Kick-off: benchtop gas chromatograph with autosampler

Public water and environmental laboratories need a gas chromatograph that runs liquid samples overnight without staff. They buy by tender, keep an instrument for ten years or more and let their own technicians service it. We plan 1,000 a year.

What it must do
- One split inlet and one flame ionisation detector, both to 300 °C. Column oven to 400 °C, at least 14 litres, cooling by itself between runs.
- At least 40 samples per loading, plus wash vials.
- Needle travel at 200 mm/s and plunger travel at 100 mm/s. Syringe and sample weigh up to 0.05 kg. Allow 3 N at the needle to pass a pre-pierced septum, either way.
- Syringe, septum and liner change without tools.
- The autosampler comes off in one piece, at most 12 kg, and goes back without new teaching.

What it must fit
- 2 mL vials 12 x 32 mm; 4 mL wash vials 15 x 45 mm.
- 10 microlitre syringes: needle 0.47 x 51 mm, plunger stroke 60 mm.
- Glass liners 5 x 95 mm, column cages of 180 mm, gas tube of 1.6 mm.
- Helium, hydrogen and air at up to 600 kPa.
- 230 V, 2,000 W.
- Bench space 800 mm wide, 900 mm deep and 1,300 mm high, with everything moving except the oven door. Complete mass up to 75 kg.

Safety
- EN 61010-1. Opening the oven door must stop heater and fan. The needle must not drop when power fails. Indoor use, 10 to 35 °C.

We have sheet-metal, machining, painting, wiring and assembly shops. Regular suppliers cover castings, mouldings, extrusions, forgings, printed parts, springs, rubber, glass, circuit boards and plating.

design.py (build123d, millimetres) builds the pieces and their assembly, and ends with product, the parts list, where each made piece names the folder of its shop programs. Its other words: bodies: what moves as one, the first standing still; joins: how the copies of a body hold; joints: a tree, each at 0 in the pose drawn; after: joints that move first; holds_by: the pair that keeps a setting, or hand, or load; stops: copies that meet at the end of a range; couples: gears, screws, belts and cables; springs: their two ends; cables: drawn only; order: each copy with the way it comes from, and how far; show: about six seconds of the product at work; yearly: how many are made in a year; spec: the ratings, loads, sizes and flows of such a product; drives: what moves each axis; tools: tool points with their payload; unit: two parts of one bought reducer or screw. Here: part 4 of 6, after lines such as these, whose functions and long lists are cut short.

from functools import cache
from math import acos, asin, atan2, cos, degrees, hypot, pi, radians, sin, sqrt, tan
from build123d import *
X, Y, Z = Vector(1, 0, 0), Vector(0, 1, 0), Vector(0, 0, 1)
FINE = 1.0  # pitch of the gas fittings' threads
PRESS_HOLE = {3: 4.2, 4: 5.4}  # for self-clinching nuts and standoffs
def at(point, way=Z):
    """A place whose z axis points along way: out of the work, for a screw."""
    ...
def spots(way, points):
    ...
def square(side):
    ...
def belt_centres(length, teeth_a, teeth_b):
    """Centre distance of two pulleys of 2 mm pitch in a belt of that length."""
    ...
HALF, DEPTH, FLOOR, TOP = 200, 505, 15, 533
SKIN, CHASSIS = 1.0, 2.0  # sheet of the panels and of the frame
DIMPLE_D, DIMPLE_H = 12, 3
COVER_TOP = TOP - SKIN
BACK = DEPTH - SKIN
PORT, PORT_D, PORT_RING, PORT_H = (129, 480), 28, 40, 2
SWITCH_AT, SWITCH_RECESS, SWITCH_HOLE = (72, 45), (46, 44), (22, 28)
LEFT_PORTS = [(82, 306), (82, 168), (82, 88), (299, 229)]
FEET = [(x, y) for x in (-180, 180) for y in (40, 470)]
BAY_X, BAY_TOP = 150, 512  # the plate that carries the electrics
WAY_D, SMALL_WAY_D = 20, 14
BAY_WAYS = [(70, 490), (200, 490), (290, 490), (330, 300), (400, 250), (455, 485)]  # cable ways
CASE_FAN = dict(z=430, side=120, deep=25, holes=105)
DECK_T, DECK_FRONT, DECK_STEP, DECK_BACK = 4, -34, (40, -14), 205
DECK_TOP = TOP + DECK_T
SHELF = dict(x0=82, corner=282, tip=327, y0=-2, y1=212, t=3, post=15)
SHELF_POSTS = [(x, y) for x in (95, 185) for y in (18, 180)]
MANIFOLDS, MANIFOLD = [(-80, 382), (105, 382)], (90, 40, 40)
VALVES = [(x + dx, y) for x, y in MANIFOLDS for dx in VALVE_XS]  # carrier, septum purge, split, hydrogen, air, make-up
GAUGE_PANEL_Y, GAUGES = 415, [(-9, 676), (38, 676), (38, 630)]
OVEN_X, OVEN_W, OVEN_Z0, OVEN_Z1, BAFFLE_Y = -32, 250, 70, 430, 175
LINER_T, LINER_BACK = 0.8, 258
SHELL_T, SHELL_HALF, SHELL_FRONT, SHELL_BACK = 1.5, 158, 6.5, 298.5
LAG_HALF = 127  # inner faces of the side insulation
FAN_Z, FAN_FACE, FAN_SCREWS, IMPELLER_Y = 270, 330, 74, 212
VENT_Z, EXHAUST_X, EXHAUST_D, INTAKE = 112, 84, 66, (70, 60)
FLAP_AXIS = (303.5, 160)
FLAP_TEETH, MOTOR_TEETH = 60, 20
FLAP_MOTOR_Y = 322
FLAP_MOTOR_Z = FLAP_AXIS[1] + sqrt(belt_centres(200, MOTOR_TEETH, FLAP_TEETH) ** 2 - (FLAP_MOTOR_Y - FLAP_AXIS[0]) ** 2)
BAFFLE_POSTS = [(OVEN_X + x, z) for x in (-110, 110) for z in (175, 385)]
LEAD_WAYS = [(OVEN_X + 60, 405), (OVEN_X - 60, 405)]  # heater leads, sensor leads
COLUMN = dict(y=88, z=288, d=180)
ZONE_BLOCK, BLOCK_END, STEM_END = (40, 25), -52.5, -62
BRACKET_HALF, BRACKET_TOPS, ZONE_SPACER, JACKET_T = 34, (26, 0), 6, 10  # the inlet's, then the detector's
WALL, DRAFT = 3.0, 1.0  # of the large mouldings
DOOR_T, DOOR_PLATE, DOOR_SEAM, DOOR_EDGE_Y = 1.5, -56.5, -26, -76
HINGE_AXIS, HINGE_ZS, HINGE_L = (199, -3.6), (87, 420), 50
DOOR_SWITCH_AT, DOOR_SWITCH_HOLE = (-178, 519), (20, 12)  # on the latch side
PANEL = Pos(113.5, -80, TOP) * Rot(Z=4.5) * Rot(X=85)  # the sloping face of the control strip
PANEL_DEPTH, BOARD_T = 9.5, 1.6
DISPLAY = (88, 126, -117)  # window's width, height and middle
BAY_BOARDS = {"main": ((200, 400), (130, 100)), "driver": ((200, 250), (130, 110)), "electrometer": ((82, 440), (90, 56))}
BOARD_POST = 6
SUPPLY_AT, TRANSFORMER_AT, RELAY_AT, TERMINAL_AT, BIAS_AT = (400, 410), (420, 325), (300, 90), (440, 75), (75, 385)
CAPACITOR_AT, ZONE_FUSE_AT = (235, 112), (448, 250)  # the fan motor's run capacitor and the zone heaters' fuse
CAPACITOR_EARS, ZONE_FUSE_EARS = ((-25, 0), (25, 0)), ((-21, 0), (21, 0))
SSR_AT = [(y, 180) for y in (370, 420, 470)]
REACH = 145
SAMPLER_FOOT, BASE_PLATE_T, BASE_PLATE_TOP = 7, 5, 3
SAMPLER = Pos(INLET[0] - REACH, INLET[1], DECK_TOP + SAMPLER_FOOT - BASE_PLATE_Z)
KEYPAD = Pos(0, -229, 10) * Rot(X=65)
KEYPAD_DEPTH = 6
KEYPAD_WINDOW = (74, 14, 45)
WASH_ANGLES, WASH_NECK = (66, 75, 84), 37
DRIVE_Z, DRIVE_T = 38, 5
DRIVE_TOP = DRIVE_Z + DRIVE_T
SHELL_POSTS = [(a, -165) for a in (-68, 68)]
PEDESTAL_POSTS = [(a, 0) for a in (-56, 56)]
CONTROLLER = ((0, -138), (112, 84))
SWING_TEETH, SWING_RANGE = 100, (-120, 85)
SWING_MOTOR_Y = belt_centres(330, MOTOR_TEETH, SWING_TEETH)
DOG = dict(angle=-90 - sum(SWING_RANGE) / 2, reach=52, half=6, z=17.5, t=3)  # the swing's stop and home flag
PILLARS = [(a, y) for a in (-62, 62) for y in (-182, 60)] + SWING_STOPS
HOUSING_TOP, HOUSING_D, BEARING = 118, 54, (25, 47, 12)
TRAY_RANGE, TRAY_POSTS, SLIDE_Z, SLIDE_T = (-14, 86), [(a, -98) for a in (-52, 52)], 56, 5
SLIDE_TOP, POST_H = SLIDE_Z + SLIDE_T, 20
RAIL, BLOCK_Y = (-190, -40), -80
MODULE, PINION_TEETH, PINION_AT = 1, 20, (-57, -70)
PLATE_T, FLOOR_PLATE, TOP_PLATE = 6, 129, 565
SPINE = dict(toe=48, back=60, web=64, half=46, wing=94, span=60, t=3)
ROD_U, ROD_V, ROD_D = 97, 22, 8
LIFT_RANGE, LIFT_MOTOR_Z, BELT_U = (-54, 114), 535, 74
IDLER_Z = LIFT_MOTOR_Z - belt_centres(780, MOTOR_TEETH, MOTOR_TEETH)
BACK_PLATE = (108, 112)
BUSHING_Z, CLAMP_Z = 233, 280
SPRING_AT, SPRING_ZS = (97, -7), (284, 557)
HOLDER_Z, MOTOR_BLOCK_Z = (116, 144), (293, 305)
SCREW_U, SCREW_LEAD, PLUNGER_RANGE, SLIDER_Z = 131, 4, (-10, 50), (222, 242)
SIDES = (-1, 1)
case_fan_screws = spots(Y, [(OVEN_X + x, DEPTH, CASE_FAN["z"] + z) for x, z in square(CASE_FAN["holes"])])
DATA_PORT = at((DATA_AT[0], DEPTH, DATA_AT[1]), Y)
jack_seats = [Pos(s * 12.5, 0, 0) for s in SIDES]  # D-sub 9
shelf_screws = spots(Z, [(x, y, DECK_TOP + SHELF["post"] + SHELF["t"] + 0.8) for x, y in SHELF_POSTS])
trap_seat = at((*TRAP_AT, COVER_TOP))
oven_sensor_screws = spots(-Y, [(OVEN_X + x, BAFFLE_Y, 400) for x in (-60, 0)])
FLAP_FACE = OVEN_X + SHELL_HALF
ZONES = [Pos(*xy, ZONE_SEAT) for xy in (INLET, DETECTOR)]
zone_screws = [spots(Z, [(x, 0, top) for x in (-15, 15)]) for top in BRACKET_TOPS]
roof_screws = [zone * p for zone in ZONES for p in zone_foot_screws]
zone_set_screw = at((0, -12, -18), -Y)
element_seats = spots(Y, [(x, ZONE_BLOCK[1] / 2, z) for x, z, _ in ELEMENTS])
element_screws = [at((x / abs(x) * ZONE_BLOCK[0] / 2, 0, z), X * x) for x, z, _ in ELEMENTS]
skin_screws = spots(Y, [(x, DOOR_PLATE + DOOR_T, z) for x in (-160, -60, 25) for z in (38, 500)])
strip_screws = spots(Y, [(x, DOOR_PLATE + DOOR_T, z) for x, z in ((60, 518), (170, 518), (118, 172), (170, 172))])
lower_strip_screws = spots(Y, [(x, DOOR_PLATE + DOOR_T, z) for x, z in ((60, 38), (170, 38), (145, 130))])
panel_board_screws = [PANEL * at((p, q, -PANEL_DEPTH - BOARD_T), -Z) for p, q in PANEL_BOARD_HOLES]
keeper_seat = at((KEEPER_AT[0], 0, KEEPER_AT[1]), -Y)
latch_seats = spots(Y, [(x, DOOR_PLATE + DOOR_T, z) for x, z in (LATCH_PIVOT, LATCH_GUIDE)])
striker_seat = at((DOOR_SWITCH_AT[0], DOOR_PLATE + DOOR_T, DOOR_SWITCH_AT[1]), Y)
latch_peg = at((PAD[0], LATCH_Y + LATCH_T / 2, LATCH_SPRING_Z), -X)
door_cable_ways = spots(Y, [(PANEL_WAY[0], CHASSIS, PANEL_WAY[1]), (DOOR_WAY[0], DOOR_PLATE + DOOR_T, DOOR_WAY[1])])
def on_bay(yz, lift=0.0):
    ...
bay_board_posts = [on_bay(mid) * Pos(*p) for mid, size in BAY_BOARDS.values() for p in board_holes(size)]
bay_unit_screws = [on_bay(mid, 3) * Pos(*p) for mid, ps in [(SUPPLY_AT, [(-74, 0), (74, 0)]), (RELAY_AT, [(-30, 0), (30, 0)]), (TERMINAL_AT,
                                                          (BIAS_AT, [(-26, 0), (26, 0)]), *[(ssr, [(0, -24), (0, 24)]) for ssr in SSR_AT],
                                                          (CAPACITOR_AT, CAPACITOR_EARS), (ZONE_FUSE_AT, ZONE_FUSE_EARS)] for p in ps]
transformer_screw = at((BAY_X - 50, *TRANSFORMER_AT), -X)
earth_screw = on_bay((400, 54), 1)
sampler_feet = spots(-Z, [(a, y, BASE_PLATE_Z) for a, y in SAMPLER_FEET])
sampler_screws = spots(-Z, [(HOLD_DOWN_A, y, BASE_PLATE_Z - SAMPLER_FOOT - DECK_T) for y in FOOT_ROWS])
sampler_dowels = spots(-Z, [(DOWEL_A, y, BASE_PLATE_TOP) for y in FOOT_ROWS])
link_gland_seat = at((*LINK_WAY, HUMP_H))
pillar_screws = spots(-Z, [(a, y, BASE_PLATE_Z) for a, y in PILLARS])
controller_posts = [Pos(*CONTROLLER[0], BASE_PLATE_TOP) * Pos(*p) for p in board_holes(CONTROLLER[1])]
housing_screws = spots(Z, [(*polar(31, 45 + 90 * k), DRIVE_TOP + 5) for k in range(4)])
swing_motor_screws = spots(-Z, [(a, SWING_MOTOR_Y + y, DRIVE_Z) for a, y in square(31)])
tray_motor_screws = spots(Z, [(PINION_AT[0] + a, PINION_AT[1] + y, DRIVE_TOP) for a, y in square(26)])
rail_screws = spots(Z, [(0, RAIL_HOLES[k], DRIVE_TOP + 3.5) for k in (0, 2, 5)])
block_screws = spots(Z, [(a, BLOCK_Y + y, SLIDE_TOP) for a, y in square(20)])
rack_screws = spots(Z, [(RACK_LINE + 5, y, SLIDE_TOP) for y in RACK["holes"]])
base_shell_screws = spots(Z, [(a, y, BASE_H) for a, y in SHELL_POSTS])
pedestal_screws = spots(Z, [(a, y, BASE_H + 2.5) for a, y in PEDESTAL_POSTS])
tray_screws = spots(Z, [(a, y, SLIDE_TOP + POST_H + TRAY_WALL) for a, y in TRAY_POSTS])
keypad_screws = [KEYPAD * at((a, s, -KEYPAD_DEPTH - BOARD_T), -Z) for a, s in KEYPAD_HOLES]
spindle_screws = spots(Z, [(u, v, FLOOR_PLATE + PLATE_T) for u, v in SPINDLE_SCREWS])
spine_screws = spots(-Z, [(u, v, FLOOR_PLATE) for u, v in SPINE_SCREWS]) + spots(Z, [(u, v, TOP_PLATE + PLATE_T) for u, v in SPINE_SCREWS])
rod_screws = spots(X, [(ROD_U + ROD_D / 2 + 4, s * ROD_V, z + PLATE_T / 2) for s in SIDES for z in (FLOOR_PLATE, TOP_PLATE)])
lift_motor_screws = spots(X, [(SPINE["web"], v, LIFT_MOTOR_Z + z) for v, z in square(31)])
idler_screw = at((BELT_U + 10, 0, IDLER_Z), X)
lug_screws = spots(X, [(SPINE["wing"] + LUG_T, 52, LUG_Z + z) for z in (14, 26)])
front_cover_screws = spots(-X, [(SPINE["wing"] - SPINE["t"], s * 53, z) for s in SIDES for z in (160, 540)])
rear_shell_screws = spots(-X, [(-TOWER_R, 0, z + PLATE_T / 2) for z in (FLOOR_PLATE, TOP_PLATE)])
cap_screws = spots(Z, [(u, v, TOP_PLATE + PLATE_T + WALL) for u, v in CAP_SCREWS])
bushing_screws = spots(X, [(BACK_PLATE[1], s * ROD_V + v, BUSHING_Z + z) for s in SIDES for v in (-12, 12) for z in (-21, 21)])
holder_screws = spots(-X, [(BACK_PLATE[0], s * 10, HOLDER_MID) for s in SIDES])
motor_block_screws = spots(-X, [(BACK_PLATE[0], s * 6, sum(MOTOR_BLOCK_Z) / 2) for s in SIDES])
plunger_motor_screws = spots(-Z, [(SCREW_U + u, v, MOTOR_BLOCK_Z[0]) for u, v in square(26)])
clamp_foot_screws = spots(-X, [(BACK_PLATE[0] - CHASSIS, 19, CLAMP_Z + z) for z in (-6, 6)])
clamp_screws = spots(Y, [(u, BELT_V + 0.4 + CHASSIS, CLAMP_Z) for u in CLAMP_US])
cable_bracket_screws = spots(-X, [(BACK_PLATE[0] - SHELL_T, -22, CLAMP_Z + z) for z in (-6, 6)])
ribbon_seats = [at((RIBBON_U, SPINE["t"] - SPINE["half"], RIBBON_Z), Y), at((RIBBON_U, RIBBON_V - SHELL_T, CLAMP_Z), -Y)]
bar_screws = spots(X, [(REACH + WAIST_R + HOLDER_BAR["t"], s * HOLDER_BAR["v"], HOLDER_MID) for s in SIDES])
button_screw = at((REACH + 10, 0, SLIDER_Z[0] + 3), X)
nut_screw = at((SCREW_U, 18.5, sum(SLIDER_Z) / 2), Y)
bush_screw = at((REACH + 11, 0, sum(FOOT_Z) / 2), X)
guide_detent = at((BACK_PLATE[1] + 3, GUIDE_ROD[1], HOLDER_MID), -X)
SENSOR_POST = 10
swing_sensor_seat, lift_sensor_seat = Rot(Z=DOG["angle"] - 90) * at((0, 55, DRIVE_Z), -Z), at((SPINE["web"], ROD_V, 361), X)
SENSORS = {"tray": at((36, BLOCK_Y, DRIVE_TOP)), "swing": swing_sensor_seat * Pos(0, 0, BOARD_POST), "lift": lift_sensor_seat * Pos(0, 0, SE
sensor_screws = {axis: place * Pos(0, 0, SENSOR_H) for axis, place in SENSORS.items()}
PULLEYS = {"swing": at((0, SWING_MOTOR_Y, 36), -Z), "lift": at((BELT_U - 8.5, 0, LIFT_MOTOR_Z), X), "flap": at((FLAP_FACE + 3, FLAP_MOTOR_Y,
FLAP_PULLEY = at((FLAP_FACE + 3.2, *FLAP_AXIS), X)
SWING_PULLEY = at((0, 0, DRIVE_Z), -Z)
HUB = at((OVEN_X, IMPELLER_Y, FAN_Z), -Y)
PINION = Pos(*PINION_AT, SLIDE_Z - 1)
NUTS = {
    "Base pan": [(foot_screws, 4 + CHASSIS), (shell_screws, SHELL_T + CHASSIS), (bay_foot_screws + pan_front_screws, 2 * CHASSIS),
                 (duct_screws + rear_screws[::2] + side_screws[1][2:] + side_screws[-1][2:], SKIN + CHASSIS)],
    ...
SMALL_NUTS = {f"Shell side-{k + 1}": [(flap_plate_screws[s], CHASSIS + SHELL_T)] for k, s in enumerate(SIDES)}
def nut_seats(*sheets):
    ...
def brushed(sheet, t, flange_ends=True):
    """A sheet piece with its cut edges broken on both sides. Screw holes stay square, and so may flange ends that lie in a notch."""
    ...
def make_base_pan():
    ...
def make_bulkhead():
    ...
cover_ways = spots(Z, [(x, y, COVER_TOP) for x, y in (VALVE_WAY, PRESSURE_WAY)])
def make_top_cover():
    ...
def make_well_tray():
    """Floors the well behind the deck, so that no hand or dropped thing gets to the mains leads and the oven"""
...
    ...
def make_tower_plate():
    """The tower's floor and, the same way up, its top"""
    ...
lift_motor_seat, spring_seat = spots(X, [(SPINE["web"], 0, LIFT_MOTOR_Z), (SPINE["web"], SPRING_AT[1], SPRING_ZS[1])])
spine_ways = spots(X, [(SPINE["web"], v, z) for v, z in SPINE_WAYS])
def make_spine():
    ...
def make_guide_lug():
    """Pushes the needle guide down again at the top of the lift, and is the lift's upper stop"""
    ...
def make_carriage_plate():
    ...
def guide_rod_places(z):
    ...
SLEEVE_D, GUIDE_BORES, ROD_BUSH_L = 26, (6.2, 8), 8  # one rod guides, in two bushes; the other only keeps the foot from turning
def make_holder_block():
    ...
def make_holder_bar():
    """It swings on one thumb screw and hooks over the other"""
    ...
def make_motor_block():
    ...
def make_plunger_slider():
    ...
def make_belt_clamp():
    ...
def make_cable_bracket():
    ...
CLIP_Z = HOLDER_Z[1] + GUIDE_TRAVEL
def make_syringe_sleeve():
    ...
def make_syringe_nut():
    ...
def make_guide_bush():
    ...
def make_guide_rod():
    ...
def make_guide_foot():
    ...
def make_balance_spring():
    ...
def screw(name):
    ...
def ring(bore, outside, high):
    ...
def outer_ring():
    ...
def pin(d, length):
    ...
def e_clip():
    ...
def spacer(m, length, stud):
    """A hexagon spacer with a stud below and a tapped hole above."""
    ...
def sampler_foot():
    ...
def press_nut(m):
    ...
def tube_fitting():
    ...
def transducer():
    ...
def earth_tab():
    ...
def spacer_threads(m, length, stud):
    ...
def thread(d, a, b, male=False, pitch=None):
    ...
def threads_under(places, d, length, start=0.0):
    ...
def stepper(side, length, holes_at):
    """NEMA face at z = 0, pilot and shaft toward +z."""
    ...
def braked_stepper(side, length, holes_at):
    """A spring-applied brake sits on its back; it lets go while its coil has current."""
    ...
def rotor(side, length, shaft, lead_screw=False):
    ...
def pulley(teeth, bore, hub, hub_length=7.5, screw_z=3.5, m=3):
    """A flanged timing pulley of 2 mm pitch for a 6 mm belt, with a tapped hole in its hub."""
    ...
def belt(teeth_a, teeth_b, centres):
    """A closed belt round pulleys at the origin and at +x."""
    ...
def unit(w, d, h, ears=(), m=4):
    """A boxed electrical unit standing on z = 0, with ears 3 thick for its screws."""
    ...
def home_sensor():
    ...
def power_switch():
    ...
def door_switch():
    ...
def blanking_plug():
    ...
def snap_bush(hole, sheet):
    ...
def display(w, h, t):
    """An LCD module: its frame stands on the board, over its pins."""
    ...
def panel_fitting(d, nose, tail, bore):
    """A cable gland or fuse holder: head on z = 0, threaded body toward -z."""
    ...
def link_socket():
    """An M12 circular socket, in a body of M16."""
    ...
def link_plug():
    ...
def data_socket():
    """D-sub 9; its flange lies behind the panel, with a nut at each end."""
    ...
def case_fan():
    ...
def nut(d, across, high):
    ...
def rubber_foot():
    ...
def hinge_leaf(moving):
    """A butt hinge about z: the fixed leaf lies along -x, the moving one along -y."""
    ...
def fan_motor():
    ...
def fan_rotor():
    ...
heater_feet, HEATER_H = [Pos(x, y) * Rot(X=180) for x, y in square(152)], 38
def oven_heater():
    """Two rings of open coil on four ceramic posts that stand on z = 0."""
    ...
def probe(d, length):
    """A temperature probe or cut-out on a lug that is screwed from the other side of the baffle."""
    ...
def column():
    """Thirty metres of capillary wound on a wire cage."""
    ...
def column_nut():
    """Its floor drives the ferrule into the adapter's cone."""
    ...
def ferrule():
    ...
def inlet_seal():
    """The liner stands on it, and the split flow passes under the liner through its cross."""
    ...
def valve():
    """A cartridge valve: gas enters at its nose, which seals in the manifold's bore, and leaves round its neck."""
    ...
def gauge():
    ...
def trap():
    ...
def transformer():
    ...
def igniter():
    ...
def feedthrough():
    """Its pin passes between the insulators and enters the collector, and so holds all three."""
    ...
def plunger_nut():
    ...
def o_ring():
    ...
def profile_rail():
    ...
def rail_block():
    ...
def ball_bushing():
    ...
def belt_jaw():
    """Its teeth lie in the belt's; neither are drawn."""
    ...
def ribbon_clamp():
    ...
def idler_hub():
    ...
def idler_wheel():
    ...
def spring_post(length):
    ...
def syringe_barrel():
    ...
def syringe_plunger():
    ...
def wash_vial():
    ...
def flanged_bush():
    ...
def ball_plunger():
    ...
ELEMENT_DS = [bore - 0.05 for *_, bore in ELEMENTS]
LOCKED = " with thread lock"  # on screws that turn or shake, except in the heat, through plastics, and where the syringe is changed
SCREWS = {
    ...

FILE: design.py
    "Zone screw": ("ISO4762 M3x12", [zone * p for zone, places in zip(ZONES, zone_screws) for p in places]),
    "Roof screw": ("ISO7045 M3x4", roof_screws),
    "Zone set screw": ("ISO4026 M4x5", [zone * zone_set_screw * Pos(0, 0, -1) for zone in ZONES]),
    "Element set screw": ("ISO4026 M3x4", [zone * p * Pos(0, 0, d / 2 - 3) for zone in ZONES for p, d in zip(element_screws, ELEMENT_DS)]),
    "Board screw": ("ISO7045 M3x6", [p * Pos(0, 0, BOARD_POST + BOARD_T) for p in bay_board_posts]),
    "Unit screw": ("ISO7045 M4x8", bay_unit_screws),
    "Earth screw": ("ISO7045 M4x6", [earth_screw]),
    "Transformer screw": ("ISO4762 M6x60" + LOCKED, [transformer_screw]),
    "Door screw": ("TAPPING 3.5x13", skin_screws + strip_screws + lower_strip_screws),
    "Panel board screw": ("TAPPING 2.9x8", panel_board_screws),
    "Spring peg": ("ISO4762 M3x4", [latch_peg]),
    **{name: (standard, [SAMPLER * p for p in places]) for name, (standard, places) in {
        "Sampler screw": ("DIN464 M4x8", sampler_screws),
        "Pillar screw": ("ISO7045 M4x12" + LOCKED, pillar_screws),
        "Controller screw": ("ISO7045 M3x6", [p * Pos(0, 0, BOARD_POST + BOARD_T) for p in controller_posts]),
        "Housing screw": ("ISO4762 M3x10" + LOCKED, housing_screws),
        "Base motor screw": ("ISO4762 M3x8" + LOCKED, swing_motor_screws + tray_motor_screws),
        "Rail screw": ("ISO4762 M3x8" + LOCKED, rail_screws),
        "Slide screw": ("ISO10642 M3x8" + LOCKED, block_screws),
        "Rack screw": ("ISO10642 M3x10" + LOCKED, rack_screws),
        "Base sensor screw": ("ISO4762 M3x10", [sensor_screws["tray"], sensor_screws["swing"]]),
        "Pinion set screw": ("ISO4026 M3x5" + LOCKED, [PINION * pinion_screw * Pos(0, 0, -0.5)]),
        "Swing motor set screw": ("ISO4026 M3x5" + LOCKED, [PULLEYS["swing"] * at((7, 0, 3.5), X)]),
        "Swing set screw": ("ISO4026 M3x4" + LOCKED, [SWING_PULLEY * at((15.5, 0, 4.5), X)]),
        "Base shell screw": ("ISO7045 M4x8", base_shell_screws),
        "Pedestal screw": ("ISO4762 M4x12", pedestal_screws),
        "Tray screw": ("ISO7045 M4x8", tray_screws),
        "Keypad screw": ("TAPPING 2.2x6.5", keypad_screws),
        "Spindle screw": ("ISO4762 M4x12" + LOCKED, spindle_screws),
        "Spine screw": ("ISO7045 M4x12" + LOCKED, spine_screws),
        "Rod set screw": ("ISO4026 M3x4" + LOCKED, rod_screws),
        "Lift motor screw": ("ISO4762 M3x8" + LOCKED, lift_motor_screws),
        "Lift motor set screw": ("ISO4026 M3x5" + LOCKED, [PULLEYS["lift"] * at((7, 0, 3.5), X)]),
        "Idler screw": ("ISO7045 M4x25" + LOCKED, [idler_screw]),
        "Lug screw": ("ISO4762 M3x6" + LOCKED, lug_screws),
        "Lift sensor screw": ("ISO4762 M3x10", [sensor_screws["lift"]]),
        "Front cover screw": ("TAPPING 3.5x13", front_cover_screws),
        "Rear shell screw": ("ISO7045 M3x8", rear_shell_screws),
        "Cap screw": ("ISO7045 M4x8", cap_screws),
        "Carriage screw": ("ISO10642 M4x10" + LOCKED, bushing_screws + holder_screws),
        "Motor block screw": ("ISO10642 M3x8" + LOCKED, motor_block_screws),
        "Plunger motor screw": ("ISO4762 M3x16" + LOCKED, plunger_motor_screws),
        "Clamp foot screw": ("ISO4762 M3x6" + LOCKED, clamp_foot_screws),
        "Belt clamp screw": ("ISO4762 M3x8" + LOCKED, clamp_screws),
        "Plunger sensor screw": ("ISO7045 M3x10", [sensor_screws["plunger"]]),
        "Cable bracket screw": ("ISO4762 M3x6" + LOCKED, cable_bracket_screws),
        "Bar screw": ("DIN464 M3x10", bar_screws),
        "Button screw": ("DIN464 M3x8", [button_screw * Pos(0, 0, 1.95)]),
        "Nut set screw": ("ISO4026 M3x12", [nut_screw * Pos(0, 0, -1.52)]),
        "Bush set screw": ("ISO4026 M3x5" + LOCKED, [bush_screw * Pos(0, 0, -0.03)]),
    }.items()},
}


def fitted(name):
    standard, places = SCREWS[name]
    return [place * screw(standard) for place in places]


def toward(origin, target, normal):
    """A belt's place: x from the first pulley to the second."""
    return Location(Plane(origin, x_dir=Vector(target) - Vector(origin), z_dir=normal))


FAN = at((OVEN_X, FAN_FACE, FAN_Z), -Y)

MOTORS = {"flap": at((FLAP_FACE, FLAP_MOTOR_Y, FLAP_MOTOR_Z), X),
          "tray": SAMPLER * at((*PINION_AT, DRIVE_Z)),
          "swing": SAMPLER * at((0, SWING_MOTOR_Y, DRIVE_TOP), -Z),
          "lift": SAMPLER * at((SPINE["back"], 0, LIFT_MOTOR_Z), X),
          "plunger": SAMPLER * at((SCREW_U, 0, MOTOR_BLOCK_Z[1]), -Z)}
SMALL, LARGE = (35, 28, 26), (42, 34, 31)  # stepper frames: side, length, hole square
NEEDLE = SAMPLER * Pos(REACH, 0, 0)
HINGES = [Pos(*HINGE_AXIS, z) for z in HINGE_ZS]
BEARING_ZS = (DRIVE_Z, HOUSING_TOP - BEARING[2])
SPRING_POSTS = {"upper": SAMPLER * spring_seat, "lower": SAMPLER * at((BACK_PLATE[0], SPRING_AT[1], SPRING_ZS[0]), -X)}
FLAP_BELT_X = FLAP_FACE + 11.6
OUTLETS, INLETS, TAPS = ([Pos(x, y, COVER_TOP) * p for x, y in MANIFOLDS for p in places] for places in (manifold_outlets, manifold_inlets, manifold_taps))
FITTINGS, RESTRICTORS = [OUTLETS[2], INLETS[0], *INLETS[3:]], OUTLETS[:2] + OUTLETS[3:]  # purge and split vent at the back
PLUGS = [at((HALF - PORT_H, *PORT), X), *spots(-X, [(-HALF, y, z) for y, z in LEFT_PORTS])]
ZONE_SPACERS = [zone * p * Pos(0, 0, -SHELL_T - ZONE_SPACER) for zone, places in zip(ZONES, zone_screws) for p in places]
SENSOR, CARTRIDGE, CUT_OUT = [p * Pos(0, 0, -ZONE_BLOCK[1]) for p in element_seats]
EARTH_TABS = {"Right panel": at((HALF - SKIN, 380, 115), -X), "Left panel": at((SKIN - HALF, 420, 330), X), "Top cover": at((60, 450, COVER_TOP - CHASSIS), -Z),
              "Shell wall": at((70, SHELL_BACK, 330), Y), "Door frame": at((165, DOOR_PLATE + DOOR_T, 200), Y)}
LINER_TAB = at((LEAD_WAYS[0][0] + 22, LINER_BACK - LINER_T, LEAD_WAYS[0][1] + 3), -Y)  # earths the liner, and with it baffle and mouth frame

if __name__ == "__main__":
    here = Location()
    assembly = Compound(children=[
        here * make_base_pan(),  # Base pan-1
        *[Pos(x, y, FLOOR) * rubber_foot() for x, y in FEET],  # Foot
        here * brushed(make_bulkhead(), CHASSIS, flange_ends=False),  # Bulkhead-1
        here * brushed(make_top_cover(), CHASSIS, flange_ends=False),  # Top cover-1
        here * make_well_tray(),  # Well tray-1
        here * brushed(make_right_panel(), SKIN),  # Right panel-1
        here * brushed(make_left_panel(), SKIN),  # Left panel-1
        here * brushed(make_rear_panel(), SKIN),  # Rear panel-1
        here * make_grille(),  # Grille-1
        here * make_bay_plate(),  # Bay plate-1
        *[p * snap_bush(WAY_D, CHASSIS) for p in [*map(on_bay, BAY_WAYS), *cover_ways]],  # Cable bush
        *[p * snap_bush(SMALL_WAY_D, CHASSIS) for p in door_cable_ways],  # Door bush
        *[p * press_nut(4) for p in nut_seats(*NUTS)],  # Press nut
        *[p * press_nut(3) for p in nut_seats(*SMALL_NUTS)],  # Small press nut
        *[p * earth_tab() for p in EARTH_TABS.values()],  # Earth tab
        here * brushed(make_deck_plate(), DECK_T),  # Deck plate-1
        here * brushed(make_inlet_cover(), SKIN),  # Inlet cover-1
        here * make_shelf(),  # Shelf-1
        *[Pos(x, y, DECK_TOP) * spacer(4, SHELF["post"], DECK_T) for x, y in SHELF_POSTS],  # Shelf post
        *[p * Pos(0, 0, -0.8) * ring(4.3, 12, 0.8) for p in shelf_screws],  # Shelf washer
        *[p * blanking_plug() for p in PLUGS],  # Port plug
        at((HALF - DIMPLE_H, *SWITCH_AT), X) * power_switch(),  # Power switch-1
        at((DOOR_SWITCH_AT[0], 0, DOOR_SWITCH_AT[1]), -Y) * door_switch(),  # Door switch-1
        rear_fittings[0] * panel_fitting(16, 22, 8, 9),  # Cable gland-1
        rear_fittings[1] * link_socket(),  # Link socket-1
        rear_fittings[1] * link_plug(),  # Link plug-1
        SAMPLER * link_gland_seat * panel_fitting(16, 22, 8, 4.5),  # Link gland-1
        rear_fittings[2] * panel_fitting(16, 8, 30, 0),  # Fuse holder-1
        *[p * Pos(0, 0, -wall - 4) * nut(16, 19, 4) for p, wall in [*[(p, SKIN) for p in rear_fittings], (SAMPLER * link_gland_seat, WALL)]],  # Fitting nut
        DATA_PORT * data_socket(),  # Data socket-1
        *[DATA_PORT * p * spacer(3, 5, 4) for p in jack_seats],  # Jack post
        at((OVEN_X, BACK, CASE_FAN["z"]), -Y) * case_fan(),  # Case fan-1
        *[p * Pos(0, 0, -SKIN - CASE_FAN["deep"] - 3.2) * nut(4, 7, 3.2) for p in case_fan_screws],  # Case fan nut
        here * make_gas_hood(),  # Gas hood-1
        here * make_gauge_panel(),  # Gauge panel-1
        *[at((x, GAUGE_PANEL_Y, z), -Y) * gauge() for x, z in GAUGES],  # Pressure gauge
        *[at((x, GAUGE_PANEL_Y + SHELL_T, z), Y) * nut(10, 14, 4) for x, z in GAUGES],  # Gauge nut
        *[Pos(x, y, COVER_TOP) * make_manifold() for x, y in MANIFOLDS],  # Manifold
        *[Pos(x, y, COVER_TOP + MANIFOLD[2]) * valve() for x, y in VALVES],  # Gas valve
        *[p * tube_fitting() for p in FITTINGS],  # Tube fitting
        *[p * tube_fitting() for p in RESTRICTORS],  # Restrictor
        *[p * transducer() for p in TAPS],  # Pressure sensor
        trap_seat * trap(),  # Split trap-1
        here * make_shell_wall(),  # Shell wall-1
        *[Pos(x, 0, 0) * make_shell_side() for x in (OVEN_X - SHELL_HALF, FLAP_FACE - SHELL_T)],  # Shell side
        here * make_shell_floor(),  # Shell floor-1
        here * make_shell_roof(),  # Shell roof-1
        here * make_shell_tie(),  # Shell tie-1
        *[Pos(x, 0, 0) * make_side_insulation() for x in (OVEN_X - SHELL_HALF + SHELL_T, OVEN_X + LAG_HALF)],  # Side insulation
        here * make_floor_insulation(),  # Floor insulation-1
        here * make_roof_insulation(),  # Roof insulation-1
        here * make_rear_insulation(),  # Rear insulation-1
        *[at((x, LINER_BACK - 3, z), Y) * ring(9, 11.9, 46) for x, z in LEAD_WAYS],  # Lead bush
        here * make_liner_wall(),  # Liner wall-1
        LINER_TAB * earth_tab(),  # Liner tab-1
        *[Pos(OVEN_X + x, 0, 0) * make_liner_side() for x in (-OVEN_W / 2 - LINER_T, OVEN_W / 2)],  # Liner side
        here * make_liner_roof(),  # Liner roof-1
        here * make_liner_floor(),  # Liner floor-1
        here * make_intake_duct(),  # Intake duct-1
        here * make_mouth_frame(),  # Mouth frame-1
        here * make_mouth_gasket(),  # Mouth gasket-1
        *[at((x, LINER_BACK - LINER_T, z), -Y) * make_baffle_post() for x, z in BAFFLE_POSTS],  # Baffle post
        here * make_baffle(),  # Baffle-1
        at((OVEN_X, BAFFLE_Y + LINER_T, FAN_Z), Y) * oven_heater(),  # Oven heater-1
        oven_sensor_screws[0] * Pos(0, 0, -LINER_T) * Rot(X=180) * probe(3, 45),  # Oven sensor-1
        oven_sensor_screws[1] * Pos(0, 0, -LINER_T) * Rot(X=180) * probe(5, 45),  # Thermal cut-out-1
        here * make_fan_bracket(),  # Fan bracket-1
        FAN * fan_motor(),  # Fan motor-1
        FAN * fan_rotor(),  # Fan rotor-1
        HUB * make_impeller_hub(),  # Impeller hub-1
        HUB * make_impeller(),  # Impeller-1
        at((FLAP_SHAFT[0], *FLAP_AXIS), X) * make_flap_shaft(),  # Flap shaft-1
        here * make_shutter_plate(),  # Shutter plate-1
        *[at((OVEN_X + s * EXHAUST_X, SHELL_BACK, VENT_Z), Y) * make_exhaust_plug() for s in SIDES],  # Exhaust plug
        at((OVEN_X, SHELL_BACK, VENT_Z), Y) * make_intake_plug(),  # Intake plug-1
        *[Pos(x, 0, 0) * make_flap_plate() for x in (FLAP_FACE, OVEN_X - SHELL_HALF - CHASSIS)],  # Flap plate
        *[at((OVEN_X + s * (SHELL_HALF + CHASSIS), *FLAP_AXIS), X * s) * flanged_bush() for s in (1, -1)],  # Flap bush
        MOTORS["flap"] * stepper(*SMALL),  # Flap motor-1
        MOTORS["flap"] * rotor(*SMALL[:2], 16),  # Flap rotor-1
        PULLEYS["flap"] * pulley(MOTOR_TEETH, 5, 14),  # Motor pulley-1
        FLAP_PULLEY * pulley(FLAP_TEETH, 8, 18),  # Flap pulley-1
        toward((FLAP_BELT_X, FLAP_MOTOR_Y, FLAP_MOTOR_Z), (FLAP_BELT_X, *FLAP_AXIS), X) * belt(MOTOR_TEETH, FLAP_TEETH, belt_centres(200, MOTOR_TEETH, FLAP_TEETH)),  # Flap belt-1
        *[Pos(OVEN_X + s * EXHAUST_X, 0, 0) * make_exhaust_duct() for s in SIDES],  # Exhaust duct
        *[Pos(OVEN_X + s * EXHAUST_X, 0, 0) * make_duct_side() for s in SIDES],  # Duct side
        here * make_duct_bridge(),  # Duct bridge-1
        here * make_column_hanger(),  # Column hanger-1
        at((OVEN_X, COLUMN["y"], COLUMN["z"]), -Y) * column(),  # Column-1
        ZONES[0] * make_inlet_bracket(),  # Inlet bracket-1
        ZONES[1] * make_zone_bracket(),  # Zone bracket-1
        ZONES[0] * make_inlet_block(),  # Inlet block-1
        ZONES[1] * make_heater_block(),  # Heater block-1
        ZONES[0] * zone_jacket(0),  # Inlet jacket-1
        ZONES[1] * zone_jacket(1),  # Detector jacket-1
        *[p * ring(3.2, 6, ZONE_SPACER) for p in ZONE_SPACERS],  # Zone spacer
        *[zone * SENSOR * pin(ELEMENT_DS[0], ZONE_BLOCK[1]) for zone in ZONES],  # Zone sensor
        *[zone * CARTRIDGE * pin(ELEMENT_DS[1], ZONE_BLOCK[1]) for zone in ZONES],  # Cartridge heater
        *[zone * CUT_OUT * pin(ELEMENT_DS[2], ZONE_BLOCK[1]) for zone in ZONES],  # Zone cut-out
        ZONES[0] * Pos(0, 0, SEAL_SEAT) * inlet_seal(),  # Inlet seal-1
        ZONES[1] * Pos(0, 0, SEAL_SEAT) * ring(4, 10.8, SEAL_T),  # Sealing washer-1
        *[zone * make_column_adapter() for zone in ZONES],  # Column adapter
        *[zone * ferrule() for zone in ZONES],  # Ferrule
        *[zone * column_nut() for zone in ZONES],  # Column nut
        ZONES[0] * make_inlet_body(),  # Inlet body-1
        ZONES[0] * Pos(0, 0, STEM_END) * ring(3.5, 5, LINER_L),  # Inlet liner-1
        ZONES[0] * Pos(0, 0, GLAND_Z - GLAND_DEEP / 2) * o_ring(),  # Liner seal-1
        ZONES[0] * make_septum_cup(),  # Septum cup-1
        ZONES[0] * make_liner_nut(),  # Liner nut-1
        ZONES[0] * Pos(0, 0, SEPTUM_Z) * ring(0.4, 10, 3),  # Septum-1
        ZONES[0] * make_septum_nut(),  # Septum nut-1
        ZONES[1] * make_detector_base(),  # Detector base-1
        ZONES[1] * make_jet(),  # Jet-1
        ZONES[1] * make_detector_tower(),  # Detector tower-1
        *[ZONES[1] * Pos(0, 0, z) * ring(*INSULATOR) for z in INSULATOR_ZS],  # Collector insulator
        ZONES[1] * make_collector(),  # Collector-1
        ZONES[1] * igniter_port * igniter(),  # Igniter-1
        ZONES[1] * signal_port * feedthrough(),  # Feedthrough-1
        *[p * Pos(0, 0, -CHASSIS) * ring(3, PRESS_HOLE[3], CHASSIS + BOARD_POST) for p in bay_board_posts],  # Standoff
        *[SAMPLER * p * spacer(3, BOARD_POST, 4) for p in [*controller_posts, swing_sensor_seat]],  # Board post
        on_bay(BAY_BOARDS["main"][0], BOARD_POST) * make_main_board(),  # Main board-1
        on_bay(BAY_BOARDS["driver"][0], BOARD_POST) * make_driver_board(),  # Driver board-1
        on_bay(BAY_BOARDS["electrometer"][0], BOARD_POST) * make_electrometer_board(),  # Electrometer board-1
        on_bay(SUPPLY_AT) * unit(140, 97, 30, ((-74, 0), (74, 0))),  # Power supply-1
        on_bay(RELAY_AT) * unit(50, 34, 36, ((-30, 0), (30, 0))),  # Oven relay-1
        on_bay(TERMINAL_AT) * unit(42, 22, 18, ((-26, 0), (26, 0))),  # Terminal block-1
        on_bay(BIAS_AT) * unit(42, 26, 16, ((-26, 0), (26, 0))),  # Bias supply-1
        on_bay(CAPACITOR_AT) * unit(38, 28, 16, CAPACITOR_EARS),  # Fan capacitor-1
        on_bay(ZONE_FUSE_AT) * unit(30, 12, 16, ZONE_FUSE_EARS),  # Zone fuse-1
        *[on_bay(p) * unit(44, 58, 26, ((0, -24), (0, 24))) for p in SSR_AT],  # Solid-state relay
        earth_screw * Pos(0, 0, -1) * ring(4.3, 9, 1),  # Earth lug-1
        at((BAY_X, *TRANSFORMER_AT), -X) * transformer(),  # Transformer-1
        on_bay(TRANSFORMER_AT) * nut(6, 10, 5.2),  # Transformer nut-1
        *[p * hinge_leaf(False) for p in HINGES],  # Hinge
        *[p * hinge_leaf(True) for p in HINGES],  # Hinge leaf
        keeper_seat * make_keeper(),  # Keeper-1
        keeper_seat * Pos(0, 0, -CHASSIS - 3.2) * nut(4, 7, 3.2),  # Keeper nut-1
        here * brushed(make_door_frame(), DOOR_T, flange_ends=False),  # Door frame-1
        here * brushed(make_door_edge(), DOOR_T),  # Door edge-1
        here * make_pad_tray(),  # Pad tray-1
        here * make_door_pad(),  # Door pad-1
        here * make_door_seal(),  # Door seal-1
        here * make_door_skin(),  # Door skin-1
        here * make_control_strip(),  # Control strip-1
        here * make_lower_strip(),  # Lower strip-1
        PANEL * make_upper_key_mat(),  # Upper key mat-1
        PANEL * make_lower_key_mat(),  # Lower key mat-1
        PANEL * Pos(0, 0, -PANEL_DEPTH - BOARD_T) * make_panel_board(),  # Panel board-1
        PANEL * Pos(0, DISPLAY[2], -PANEL_DEPTH) * display(DISPLAY[0] + 10, DISPLAY[1] + 7, PANEL_DEPTH - WALL - 0.1),  # Display-1
        striker_seat * spacer(3, 45, 4),  # Switch striker-1
        *[p * make_latch_post() for p in latch_seats],  # Latch post
        *[p * Pos(0, 0, -DOOR_T - 2.4) * nut(3, 5.5, 2.4) for p in [*latch_seats, striker_seat]],  # Door nut
        here * make_latch_lever(),  # Latch lever-1
        *[p * Pos(0, 0, LATCH_GROOVE + 0.05) * e_clip() for p in latch_seats],  # Latch clip
        latch_peg * make_latch_spring(),  # Latch spring-1
        *[SAMPLER * p * sampler_foot() for p in sampler_feet],  # Sampler foot
        *[SAMPLER * p * pin(5, 16) for p in sampler_dowels],  # Sampler dowel
        SAMPLER * brushed(make_base_plate(), BASE_PLATE_T),  # Base plate-1
        SAMPLER * Pos(*CONTROLLER[0], BASE_PLATE_TOP + BOARD_POST) * make_controller_board(),  # Controller board-1
        *[SAMPLER * at((a, y, DRIVE_Z), -Z) * spacer(4, DRIVE_Z - BASE_PLATE_TOP, DRIVE_T) for a, y in PILLARS],  # Pillar
        SAMPLER * make_drive_plate(),  # Drive plate-1
        *[SAMPLER * Pos(a, y, DRIVE_TOP) * spacer(4, POST_H, DRIVE_T) for a, y in SHELL_POSTS + PEDESTAL_POSTS],  # Shell post
        SAMPLER * make_bearing_housing(),  # Bearing housing-1
        *[SAMPLER * Pos(0, 0, z) * outer_ring() for z in BEARING_ZS],  # Bearing outer ring
        *[SAMPLER * Pos(0, 0, z) * ring(BEARING[0], 32, BEARING[2]) for z in BEARING_ZS],  # Bearing inner ring
        SAMPLER * make_bearing_spacer(),  # Bearing spacer-1
        SAMPLER * make_stop_dog(),  # Stop dog-1
        SAMPLER * make_spindle(),  # Spindle-1
        SAMPLER * SWING_PULLEY * pulley(SWING_TEETH, 25, 31, 9.5, 4.5),  # Swing pulley-1
        SAMPLER * Pos(0, 0, DOG["z"] - 7) * ring(25, 38, 7),  # Lock nut-1
        MOTORS["swing"] * stepper(*LARGE),  # Swing motor-1
        MOTORS["swing"] * rotor(*LARGE[:2], 23),  # Swing rotor-1
        SAMPLER * PULLEYS["swing"] * pulley(MOTOR_TEETH, 5, 14),  # Motor pulley-2
        SAMPLER * toward((0, SWING_MOTOR_Y, 21.5), (0, 0, 21.5), Z) * belt(MOTOR_TEETH, SWING_TEETH, SWING_MOTOR_Y),  # Swing belt-1
        MOTORS["tray"] * stepper(*SMALL),  # Tray motor-1
        MOTORS["tray"] * Rot(Z=-90) * rotor(*SMALL[:2], 16),  # Tray rotor-1
        SAMPLER * PINION * make_pinion(),  # Pinion-1
        SAMPLER * Pos(0, 0, DRIVE_TOP) * profile_rail(),  # Rail-1
        SAMPLER * Pos(0, BLOCK_Y, DRIVE_TOP) * rail_block(),  # Rail block-1
        SAMPLER * make_slide_plate(),  # Slide plate-1
        SAMPLER * make_gear_rack(),  # Gear rack-1
        *[SAMPLER * Pos(a, y, SLIDE_TOP) * spacer(4, POST_H, SLIDE_T) for a, y in TRAY_POSTS],  # Tray post
        SAMPLER * lift_sensor_seat * spacer(3, SENSOR_POST, 4),  # Sensor post-1
        *[SAMPLER * place * home_sensor() for place in SENSORS.values()],  # Home sensor
        SAMPLER * make_base_shell(),  # Base shell-1
        SAMPLER * KEYPAD * make_keypad_bezel(),  # Keypad bezel-1
        SAMPLER * KEYPAD * make_keypad_mat(),  # Keypad mat-1
        SAMPLER * KEYPAD * Pos(0, 0, -KEYPAD_DEPTH - BOARD_T) * make_keypad_board(),  # Keypad board-1
        SAMPLER * KEYPAD * Pos(0, KEYPAD_WINDOW[2], -KEYPAD_DEPTH) * display(80, 20, KEYPAD_DEPTH - 0.1),  # Keypad display-1
        *[SAMPLER * p * Pos(0, 0, -WASH_NECK) * wash_vial() for p in WASH_PLACES],  # Wash vial
        SAMPLER * make_pedestal(),  # Pedestal-1
        SAMPLER * make_tray(),  # Tray-1
        SAMPLER * make_vial_rack(),  # Vial rack-1
        *[SAMPLER * Pos(0, 0, z) * make_tower_plate() for z in (FLOOR_PLATE, TOP_PLATE)],  # Tower plate
        SAMPLER * make_spine(),  # Spine-1
        *[SAMPLER * p * snap_bush(SMALL_WAY_D, SPINE["web"] - SPINE["back"]) for p in spine_ways],  # Spine bush
        *[SAMPLER * Pos(ROD_U, s * ROD_V, FLOOR_PLATE) * pin(ROD_D, TOP_PLATE + PLATE_T - FLOOR_PLATE) for s in SIDES],  # Lift rod
        MOTORS["lift"] * braked_stepper(*LARGE),  # Lift motor-1
        MOTORS["lift"] * rotor(*LARGE[:2], 23),  # Lift rotor-1
        SAMPLER * PULLEYS["lift"] * pulley(MOTOR_TEETH, 5, 14),  # Motor pulley-3
        SAMPLER * at((SPINE["web"], 0, IDLER_Z), X) * idler_hub(),  # Idler hub-1
        SAMPLER * at((SPINE["web"], 0, IDLER_Z), X) * idler_wheel(),  # Idler wheel-1
        SAMPLER * toward((BELT_U, 0, IDLER_Z), (BELT_U, 0, LIFT_MOTOR_Z), X) * belt(MOTOR_TEETH, MOTOR_TEETH, LIFT_MOTOR_Z - IDLER_Z),  # Lift belt-1
        SAMPLER * make_guide_lug(),  # Guide lug-1
        SPRING_POSTS["upper"] * spring_post(SPRING_AT[0] - SPINE["web"]),  # Upper spring post-1
        SPRING_POSTS["lower"] * spring_post(BACK_PLATE[0] - SPRING_AT[0]),  # Lower spring post-1
        SAMPLER * Pos(*SPRING_AT, SPRING_ZS[0] + 2) * make_balance_spring(),  # Balance spring-1
        SAMPLER * make_rear_shell(),  # Rear shell-1
        SAMPLER * make_front_cover(),  # Front cover-1
        SAMPLER * make_collar(),  # Collar-1
        SAMPLER * make_tower_cap(),  # Tower cap-1
        *[SAMPLER * Pos(ROD_U, s * ROD_V, BUSHING_Z) * ball_bushing() for s in SIDES],  # Ball bushing
        SAMPLER * make_carriage_plate(),  # Carriage plate-1
        SAMPLER * make_holder_block(),  # Holder block-1
        *[SAMPLER * guide_rod_places(z)[1] * ring(6, GUIDE_BORES[1] + 0.04, ROD_BUSH_L) for z in (HOLDER_Z[0], HOLDER_Z[1] - ROD_BUSH_L)],  # Rod bush
        SAMPLER * make_holder_bar(),  # Holder bar-1
        SAMPLER * make_motor_block(),  # Motor block-1
        SAMPLER * make_belt_clamp(),  # Belt clamp-1
        SAMPLER * belt_jaw(),  # Belt jaw-1
        SAMPLER * make_cable_bracket(),  # Cable bracket-1
        *[SAMPLER * p * ribbon_clamp() for p in ribbon_seats],  # Cable clamp
        MOTORS["plunger"] * stepper(*SMALL),  # Plunger motor-1
        MOTORS["plunger"] * rotor(*SMALL[:2], 98, True),  # Plunger screw-1
        SAMPLER * Pos(SCREW_U, 0, SLIDER_Z[1]) * plunger_nut(),  # Plunger nut-1
        SAMPLER * make_plunger_slider(),  # Plunger slider-1
        NEEDLE * make_syringe_sleeve(),  # Syringe sleeve-1
        NEEDLE * make_syringe_nut(),  # Syringe nut-1
        NEEDLE * syringe_barrel(),  # Syringe-1
        NEEDLE * syringe_plunger(),  # Syringe plunger-1
        SAMPLER * make_guide_foot(),  # Guide foot-1
        NEEDLE * make_guide_bush(),  # Guide bush-1
        *[SAMPLER * p * make_guide_rod() for p in guide_rod_places(0)],  # Guide rod
        *[SAMPLER * p * e_clip() for p in guide_rod_places(CLIP_Z)],  # Guide clip
        SAMPLER * guide_detent * ball_plunger(),  # Ball plunger-1
        *fitted("Foot screw"),  # Foot screw
        *fitted("Shell screw"),  # Shell screw
        *fitted("Duct screw"),  # Duct screw
        *fitted("Bulkhead screw"),  # Bulkhead screw
        *fitted("Mouth screw"),  # Mouth screw
        *fitted("Grille screw"),  # Grille screw
        *fitted("Bay screw"),  # Bay screw
        *fitted("Hinge screw"),  # Hinge screw
        *fitted("Panel screw"),  # Panel screw
        *fitted("Case fan screw"),  # Case fan screw
        *fitted("Well screw"),  # Well screw
        *fitted("Deck screw"),  # Deck screw
        *fitted("Inlet cover screw"),  # Inlet cover screw
        *fitted("Shelf screw"),  # Shelf screw
        *fitted("Hood screw"),  # Hood screw
        *fitted("Gauge panel screw"),  # Gauge panel screw
        *fitted("Manifold screw"),  # Manifold screw
        *fitted("Fan screw"),  # Fan screw
        *fitted("Baffle screw"),  # Baffle screw
        *fitted("Heater screw"),  # Heater screw
        *fitted("Flap plate screw"),  # Flap plate screw
        *fitted("Flap motor screw"),  # Flap motor screw
        *fitted("Flap motor set screw"),  # Flap motor set screw
        *fitted("Flap set screw"),  # Flap set screw
        *fitted("Hub set screw"),  # Hub set screw
        *fitted("Zone screw"),  # Zone screw
        *fitted("Roof screw"),  # Roof screw
        *fitted("Zone set screw"),  # Zone set screw
        *fitted("Element set screw"),  # Element set screw
        *fitted("Board screw"),  # Board screw
        *fitted("Unit screw"),  # Unit screw
        *fitted("Earth screw"),  # Earth screw
        *fitted("Transformer screw"),  # Transformer screw
        *fitted("Door screw"),  # Door screw
        *fitted("Panel board screw"),  # Panel board screw
        *fitted("Spring peg"),  # Spring peg
        *fitted("Sampler screw"),  # Sampler screw
        *fitted("Pillar screw"),  # Pillar screw
        *fitted("Controller screw"),  # Controller screw
        *fitted("Housing screw"),  # Housing screw
        *fitted("Base motor screw"),  # Base motor screw
        *fitted("Rail screw"),  # Rail screw
        *fitted("Slide screw"),  # Slide screw
        *fitted("Rack screw"),  # Rack screw
        *fitted("Base sensor screw"),  # Base sensor screw
        *fitted("Pinion set screw"),  # Pinion set screw
        *fitted("Swing motor set screw"),  # Swing motor set screw
        *fitted("Swing set screw"),  # Swing set screw
        *fitted("Base shell screw"),  # Base shell screw
        *fitted("Pedestal screw"),  # Pedestal screw
        *fitted("Tray screw"),  # Tray screw
        *fitted("Keypad screw"),  # Keypad screw
        *fitted("Spindle screw"),  # Spindle screw
        *fitted("Spine screw"),  # Spine screw
        *fitted("Rod set screw"),  # Rod set screw
        *fitted("Lift motor screw"),  # Lift motor screw
        *fitted("Lift motor set screw"),  # Lift motor set screw
        *fitted("Idler screw"),  # Idler screw
        *fitted("Lug screw"),  # Lug screw
        *fitted("Lift sensor screw"),  # Lift sensor screw
        *fitted("Front cover screw"),  # Front cover screw
        *fitted("Rear shell screw"),  # Rear shell screw
        *fitted("Cap screw"),  # Cap screw
        *fitted("Carriage screw"),  # Carriage screw
        *fitted("Motor block screw"),  # Motor block screw
        *fitted("Plunger motor screw"),  # Plunger motor screw
        *fitted("Clamp foot screw"),  # Clamp foot screw
        *fitted("Belt clamp screw"),  # Belt clamp screw
        *fitted("Plunger sensor screw"),  # Plunger sensor screw
        *fitted("Cable bracket screw"),  # Cable bracket screw
        *fitted("Bar screw"),  # Bar screw
        *fitted("Button screw"),  # Button screw
        *fitted("Nut set screw"),  # Nut set screw
        *fitted("Bush set screw"),  # Bush set screw
    ])


# ================================================================ product
def every(name, count=None):
    return [f"{name}-{k + 1}" for k in range(count or len(SCREWS[name][1]))]


def one(*names):
    return [f"{name}-1" for name in names]


def each(*names):
    return [copy for name in names for copy in every(name)]


def put(copies, way=Z, travel=60, **more):
    copies = [copies if copies[0] == "@" or copies[-1].isdigit() else f"{copies}-1"] if isinstance(copies, str) else copies
    return {"put": copies, **more} if more.keys() & {"path", "in_place"} else {"put": copies, "from": list(way), "travel": travel, **more}

def put_along(placed, travel):
    """The steps that bring copies in along their places' z, one step for each direction."""
    ways = {}
    for copy, place in placed:
        ways.setdefault(tuple(round(v, 4) + 0.0 for v in Plane(place).z_dir), []).append(copy)
    return [put(copies, way, travel) for way, copies in ways.items()]


def drive_in(name, which=slice(None)):
    standard, places = SCREWS[name]
    return put_along(list(zip(every(name), places))[which], float(standard.split()[1].split("x")[-1]) + 3)


PRESSED = [(f"{name}-{k + 1}", sheet, seat) for name, sheets in (("Press nut", NUTS), ("Small press nut", SMALL_NUTS))
           for k, (sheet, seat) in enumerate((sheet, seat) for sheet in sheets for seat in nut_seats(sheet))]
TABS = {sheet: f"Earth tab-{k + 1}" for k, sheet in enumerate(EARTH_TABS)}


def fit_out(sheet):
    """A sheet's earth tab is welded on, and its nuts are pressed in."""
    return put_along([(TABS[sheet], EARTH_TABS[sheet])] if sheet in TABS else [], 10) + put_along([(copy, seat) for copy, owner, seat in PRESSED if owner == sheet], 4)


def group(name, first, *steps):
    return {"group": name, "steps": [{"put": first if isinstance(first, list) else put(first)["put"]}, *steps]}


def world(*point):
    return list((SAMPLER * Pos(*point)).position)


WHITE, PALE, GREY, BLUE, BLACK = "#eeeef6 plastic", "#dcdce8 paint", "#50545f plastic", "#2c3a72 plastic", "black plastic"
GALVANISED, STAINLESS, PLATE_ALU, BAR_ALU = "galvanised steel DX51D", "stainless steel 304", "aluminium 5052-H32", "aluminium 6061-T6"
MADE = {
    (GALVANISED, "zinc steel"): ["Base pan", "Bulkhead", "Rear panel", "Bay plate", "Shell wall", "Shell side", "Shell floor", "Shell roof", "Shell tie", "Fan bracket", "Flap plate", "Guide lug", "Belt clamp", "Cable bracket",
                                 "Stop dog"],
    ("steel DC01", PALE): ["Top cover", "Right panel", "Left panel", "Door frame", "Door edge", "Pad tray"],
    ("steel DC01", "#3a3a3c paint"): ["Inlet cover"],
    ("mild steel S235", "#3a3a3c paint"): ["Deck plate"],
    ("steel DC01", "black paint"): ["Gauge panel", "Well tray"],
    (PLATE_ALU, "#46464a anodised"): ["Shelf"],
    (STAINLESS, "stainless steel"): ["Grille", "Liner wall", "Liner side", "Liner roof", "Liner floor", "Mouth frame", "Baffle", "Baffle post", "Impeller", "Impeller hub", "Flap shaft", "Shutter plate", "Column hanger",
                                     "Intake duct", "Exhaust duct", "Duct side", "Duct bridge", "Inlet bracket", "Zone bracket", "Latch lever", "Holder bar", "Inlet body", "Septum cup", "Detector base", "Detector tower"],
    ("stainless steel 303", "stainless steel"): ["Column adapter", "Jet", "Collector", "Keeper", "Latch post", "Guide rod", "Spindle"],
    ("brass C360", "brass"): ["Septum nut", "Liner nut", "Pinion", "Gear rack"],
    ("spring steel", "spring steel"): ["Latch spring", "Balance spring"],
    (PLATE_ALU, "aluminium"): ["Base plate", "Drive plate", "Slide plate", "Tower plate"],
    (BAR_ALU, "aluminium"): ["Inlet block", "Heater block", "Bearing housing", "Bearing spacer"],
    (BAR_ALU, "black anodised"): ["Manifold", "Carriage plate", "Holder block", "Motor block", "Syringe sleeve", "Syringe nut", "Guide bush"],
    ("aluminium 6063-T6", "black anodised"): ["Spine"],
    (BAR_ALU, "#2f4c8c anodised"): ["Guide foot"],
    ("acetal (POM)", "#2f4c8c plastic"): ["Plunger slider"],
    ("ABS V0", WHITE): ["Door skin", "Base shell", "Keypad bezel", "Pedestal", "Rear shell", "Front cover", "Tower cap"],
    ("ABS V0", GREY): ["Control strip", "Lower strip"],
    ("ABS", BLUE): ["Tray", "Vial rack", "Collar"],
    ("PC", "#1b1b1d plastic"): ["Gas hood"],
    ("silicone", "#7c8296 plastic"): ["Upper key mat", "Lower key mat", "Keypad mat"],
    ("FR4", "green plastic"): ["Main board", "Driver board", "Electrometer board", "Panel board", "Controller board", "Keypad board"],
}


def bought(name, finish="zinc steel", grams=None, material=None, threads=None, **more):
    given = dict(grams=grams, material=material, threads=threads)
    return {"bought": name, "finish": finish, **{k: v for k, v in given.items() if v}, **more}


def motor_threads(frame):
    return threads_under([Pos(*p) for p in square(frame[2])], 3, 4.5)


def hub_thread(hub, bore, z=3.5, m=3):
    return [thread(m, (hub / 2, 0, z), (bore / 2, 0, z))]


def fine_thread(d, z0, z1, male=False, pitch=FINE):
    return [thread(d, (0, 0, z0), (0, 0, z1), male, pitch)]


def stepper_pair(stator, turning, name, frame, grams, brake_grams=0):
    return {stator: bought(name, "blackened steel", 0.78 * grams + brake_grams, threads=motor_threads(frame)), turning: bought(name, "steel", 0.22 * grams)}


CERAMIC = dict(finish="#efe9dc plastic", material="ceramic fibre")
NEMA14, NEMA17 = "NEMA 14 stepper motor 1.8 deg 0.14 N m 0.8 A", "NEMA 17 stepper motor 1.8 deg 0.3 N m 1.2 A"
LEAD_SCREW = "NEMA 14 stepper motor 0.14 N m 0.8 A with lead screw Tr6x4 and nut"
BOUGHT = {
    **{name: {"bought": standard} for name, (standard, _) in SCREWS.items()},
    **{name: bought(SCREWS[name][0], "stainless steel", material=STAINLESS) for name in ("Mouth screw", "Baffle screw", "Heater screw", "Hub set screw", "Zone screw", "Roof screw", "Zone set screw", "Element set screw")},
    **{name: bought(f"knurled thumb screw DIN 464 M{m} x {length}", "stainless steel", material="stainless steel 303", threads=[thread(m, (0, 0, 0), (0, 0, -length), True)])
       for name, m, length in (("Sampler screw", 4, 8), ("Bar screw", 3, 10), ("Button screw", 3, 8))},
    "Press nut": {"bought": "CLINCH M4"},
    "Small press nut": {"bought": "CLINCH M3"},
    "Standoff": {"bought": "STANDOFF M3x8"},
    "Earth tab": bought("weld tab 6.3 x 0.8", "steel", 0.7, "steel DC01"),
    "Liner tab": bought("stainless weld tab 6.3 x 0.8", "stainless steel", 0.7, STAINLESS),
    "Door bush": bought("snap-in cable bush for a 14 mm hole in 1.5 to 2 mm sheet", BLACK, 0.5, "PA6"),
    "Tube fitting": bought("compression fitting M5 with sealing ring, for 1.6 mm tube", "stainless steel", 4, STAINLESS, [thread(5, (0, 0, 0), (0, 0, -4.5), True)]),
    "Restrictor": bought("compression fitting M5 with sealing ring and sintered flow restrictor, for 1.6 mm tube", "stainless steel", 4, STAINLESS, [thread(5, (0, 0, 0), (0, 0, -4.5), True)]),
    "Pressure sensor": bought("pressure transducer 0 to 1000 kPa, ratiometric, 5 V 5 mA, M5 with sealing ring", "stainless steel", 14, STAINLESS, [thread(5, (0, 0, 0), (0, 0, -4.5), True)]),
    "Foot": bought("rubber foot 28 x 15 with steel washer", "black rubber", 12),
    "Shelf post": bought("hexagon spacer M4 x 15", threads=spacer_threads(4, SHELF["post"], DECK_T)),
    "Shelf washer": bought("large washer 4.3 x 12"),
    "Cable bush": bought("snap-in cable bush for a 20 mm hole", BLACK, 0.8, "PA6"),
    "Spine bush": bought("snap-in cable bush for a 14 mm hole in a 4 mm wall", BLACK, 0.6, "PA6"),
    "Lead bush": bought("ceramic lead-through bush 9 x 12 x 46", "#efe9dc plastic", 6, "ceramic"),
    "Port plug": bought("snap-in blanking plug for a 28 mm hole", "#8a8ea0 plastic", 3, "PA6"),
    "Power switch": bought("snap-in rocker switch, two-pole, 250 V 16 A", "#d8d8d8 plastic", 18, "PA6"),
    "Door switch": bought("snap-in door interlock switch 24 V 3 A", BLACK, 14, "PA6"),  # drawn pressed 3.5 of its 5 mm; it switches at 2
    "Cable gland": bought("cable gland M16 x 1.5", BLACK, 8, "PA6", fine_thread(16, 0, -8, True, 1.5)),
    "Link gland": bought("cable gland M16 x 1.5 for cable of 3 to 6 mm", BLACK, 8, "PA6", fine_thread(16, 0, -8, True, 1.5)),
    "Link socket": bought("M12 panel socket, 5 poles, 4 A, body M16 x 1.5", "chrome", 18, threads=fine_thread(16, 0, -14, True, 1.5) + fine_thread(12, 12, 3)),
    "Link plug": bought("M12 cable plug, 5 poles, 4 A", BLACK, 20, threads=fine_thread(12, 12, 3, True)),
    "Data socket": bought("D-sub socket, 9 poles, for RS-232, with M3 nuts", "steel", 8, threads=threads_under(jack_seats, 3, 3, SKIN)),
    "Jack post": bought("hexagon jack post M3 x 5", threads=spacer_threads(3, 5, 4)),
    "Case fan": bought("axial fan 120 x 120 x 25, 24 V 4 W, 150 m3/h", BLACK, 160, "PBT-GF30"),
    "Case fan nut": {"bought": "ISO4032 M4"},
    "Fuse holder": bought("panel fuse holder M16 with fuse 250 V 10 A", BLACK, 14, "PA6", fine_thread(16, 0, -10, True, 1.5)),
    "Fitting nut": bought("gland lock nut M16 x 1.5", BLACK, 2, "PA6", fine_thread(16, 4, 0, pitch=1.5)),
    "Pressure gauge": bought("pressure gauge 40 mm, 1000 kPa, back entry M10 x 1", "chrome", 70, threads=fine_thread(10, 0, -12, True)),
    "Gauge nut": bought("lock nut M10 x 1", threads=fine_thread(10, 4, 0)),
    "Gas valve": bought("proportional cartridge valve 24 V 2 W, normally shut, with O-rings, M10 x 1", "steel", 85, threads=fine_thread(10, 0, -8, True)),
    "Split trap": bought("charcoal split vent trap 12 x 68 with M4 stud", "stainless steel", 35, threads=[thread(4, (0, 0, 0), (0, 0, -5), True)]),
    "Side insulation": bought("ceramic fibre board 30 mm, cut to size", grams=880, **CERAMIC),
    "Floor insulation": bought("ceramic fibre board 35 mm, cut to size", grams=650, **CERAMIC),
    "Roof insulation": bought("ceramic fibre board 35 mm, cut and bored", grams=640, **CERAMIC),
    "Rear insulation": bought("ceramic fibre board 38 mm, cut and bored", grams=780, **CERAMIC),
    "Door pad": bought("ceramic fibre pad in glass cloth, 50 mm", grams=870, **CERAMIC),
    "Mouth gasket": bought("ceramic millboard gasket 2 mm, die-cut", grams=20, **CERAMIC),
    "Inlet jacket": bought("ceramic fibre sleeve 10 mm, 52 long, cut and bored", grams=22, **CERAMIC),
    "Detector jacket": bought("ceramic fibre sleeve 10 mm, 26 long, cut and bored", grams=11, **CERAMIC),
    "Zone spacer": bought("ceramic spacer 3.2 x 6 x 6", "#efe9dc plastic", 0.4, "ceramic"),
    "Collector insulator": bought("alumina insulating washer 7 x 14.8 x 2.7", "white plastic", 1.4, "ceramic"),
    "Door seal": bought("ceramic fibre felt seal 6 x 3, cut to size", "#efe9dc felt", 5, "ceramic fibre felt"),
    "Exhaust plug": bought("ceramic fibre disc 76 x 9", grams=10, **CERAMIC),
    "Intake plug": bought("ceramic fibre pad 78 x 68 x 9", grams=10, **CERAMIC),
    "Oven heater": bought("open coil heater 230 V 1600 W on ceramic posts", "#8a8378 paint", 260, threads=threads_under(heater_feet, 4, 8)),
    "Oven sensor": bought("Pt100 temperature sensor on a lug, four-wire", "stainless steel", 12, threads=[thread(4, (0, 0, 0), (0, 0, 6))]),
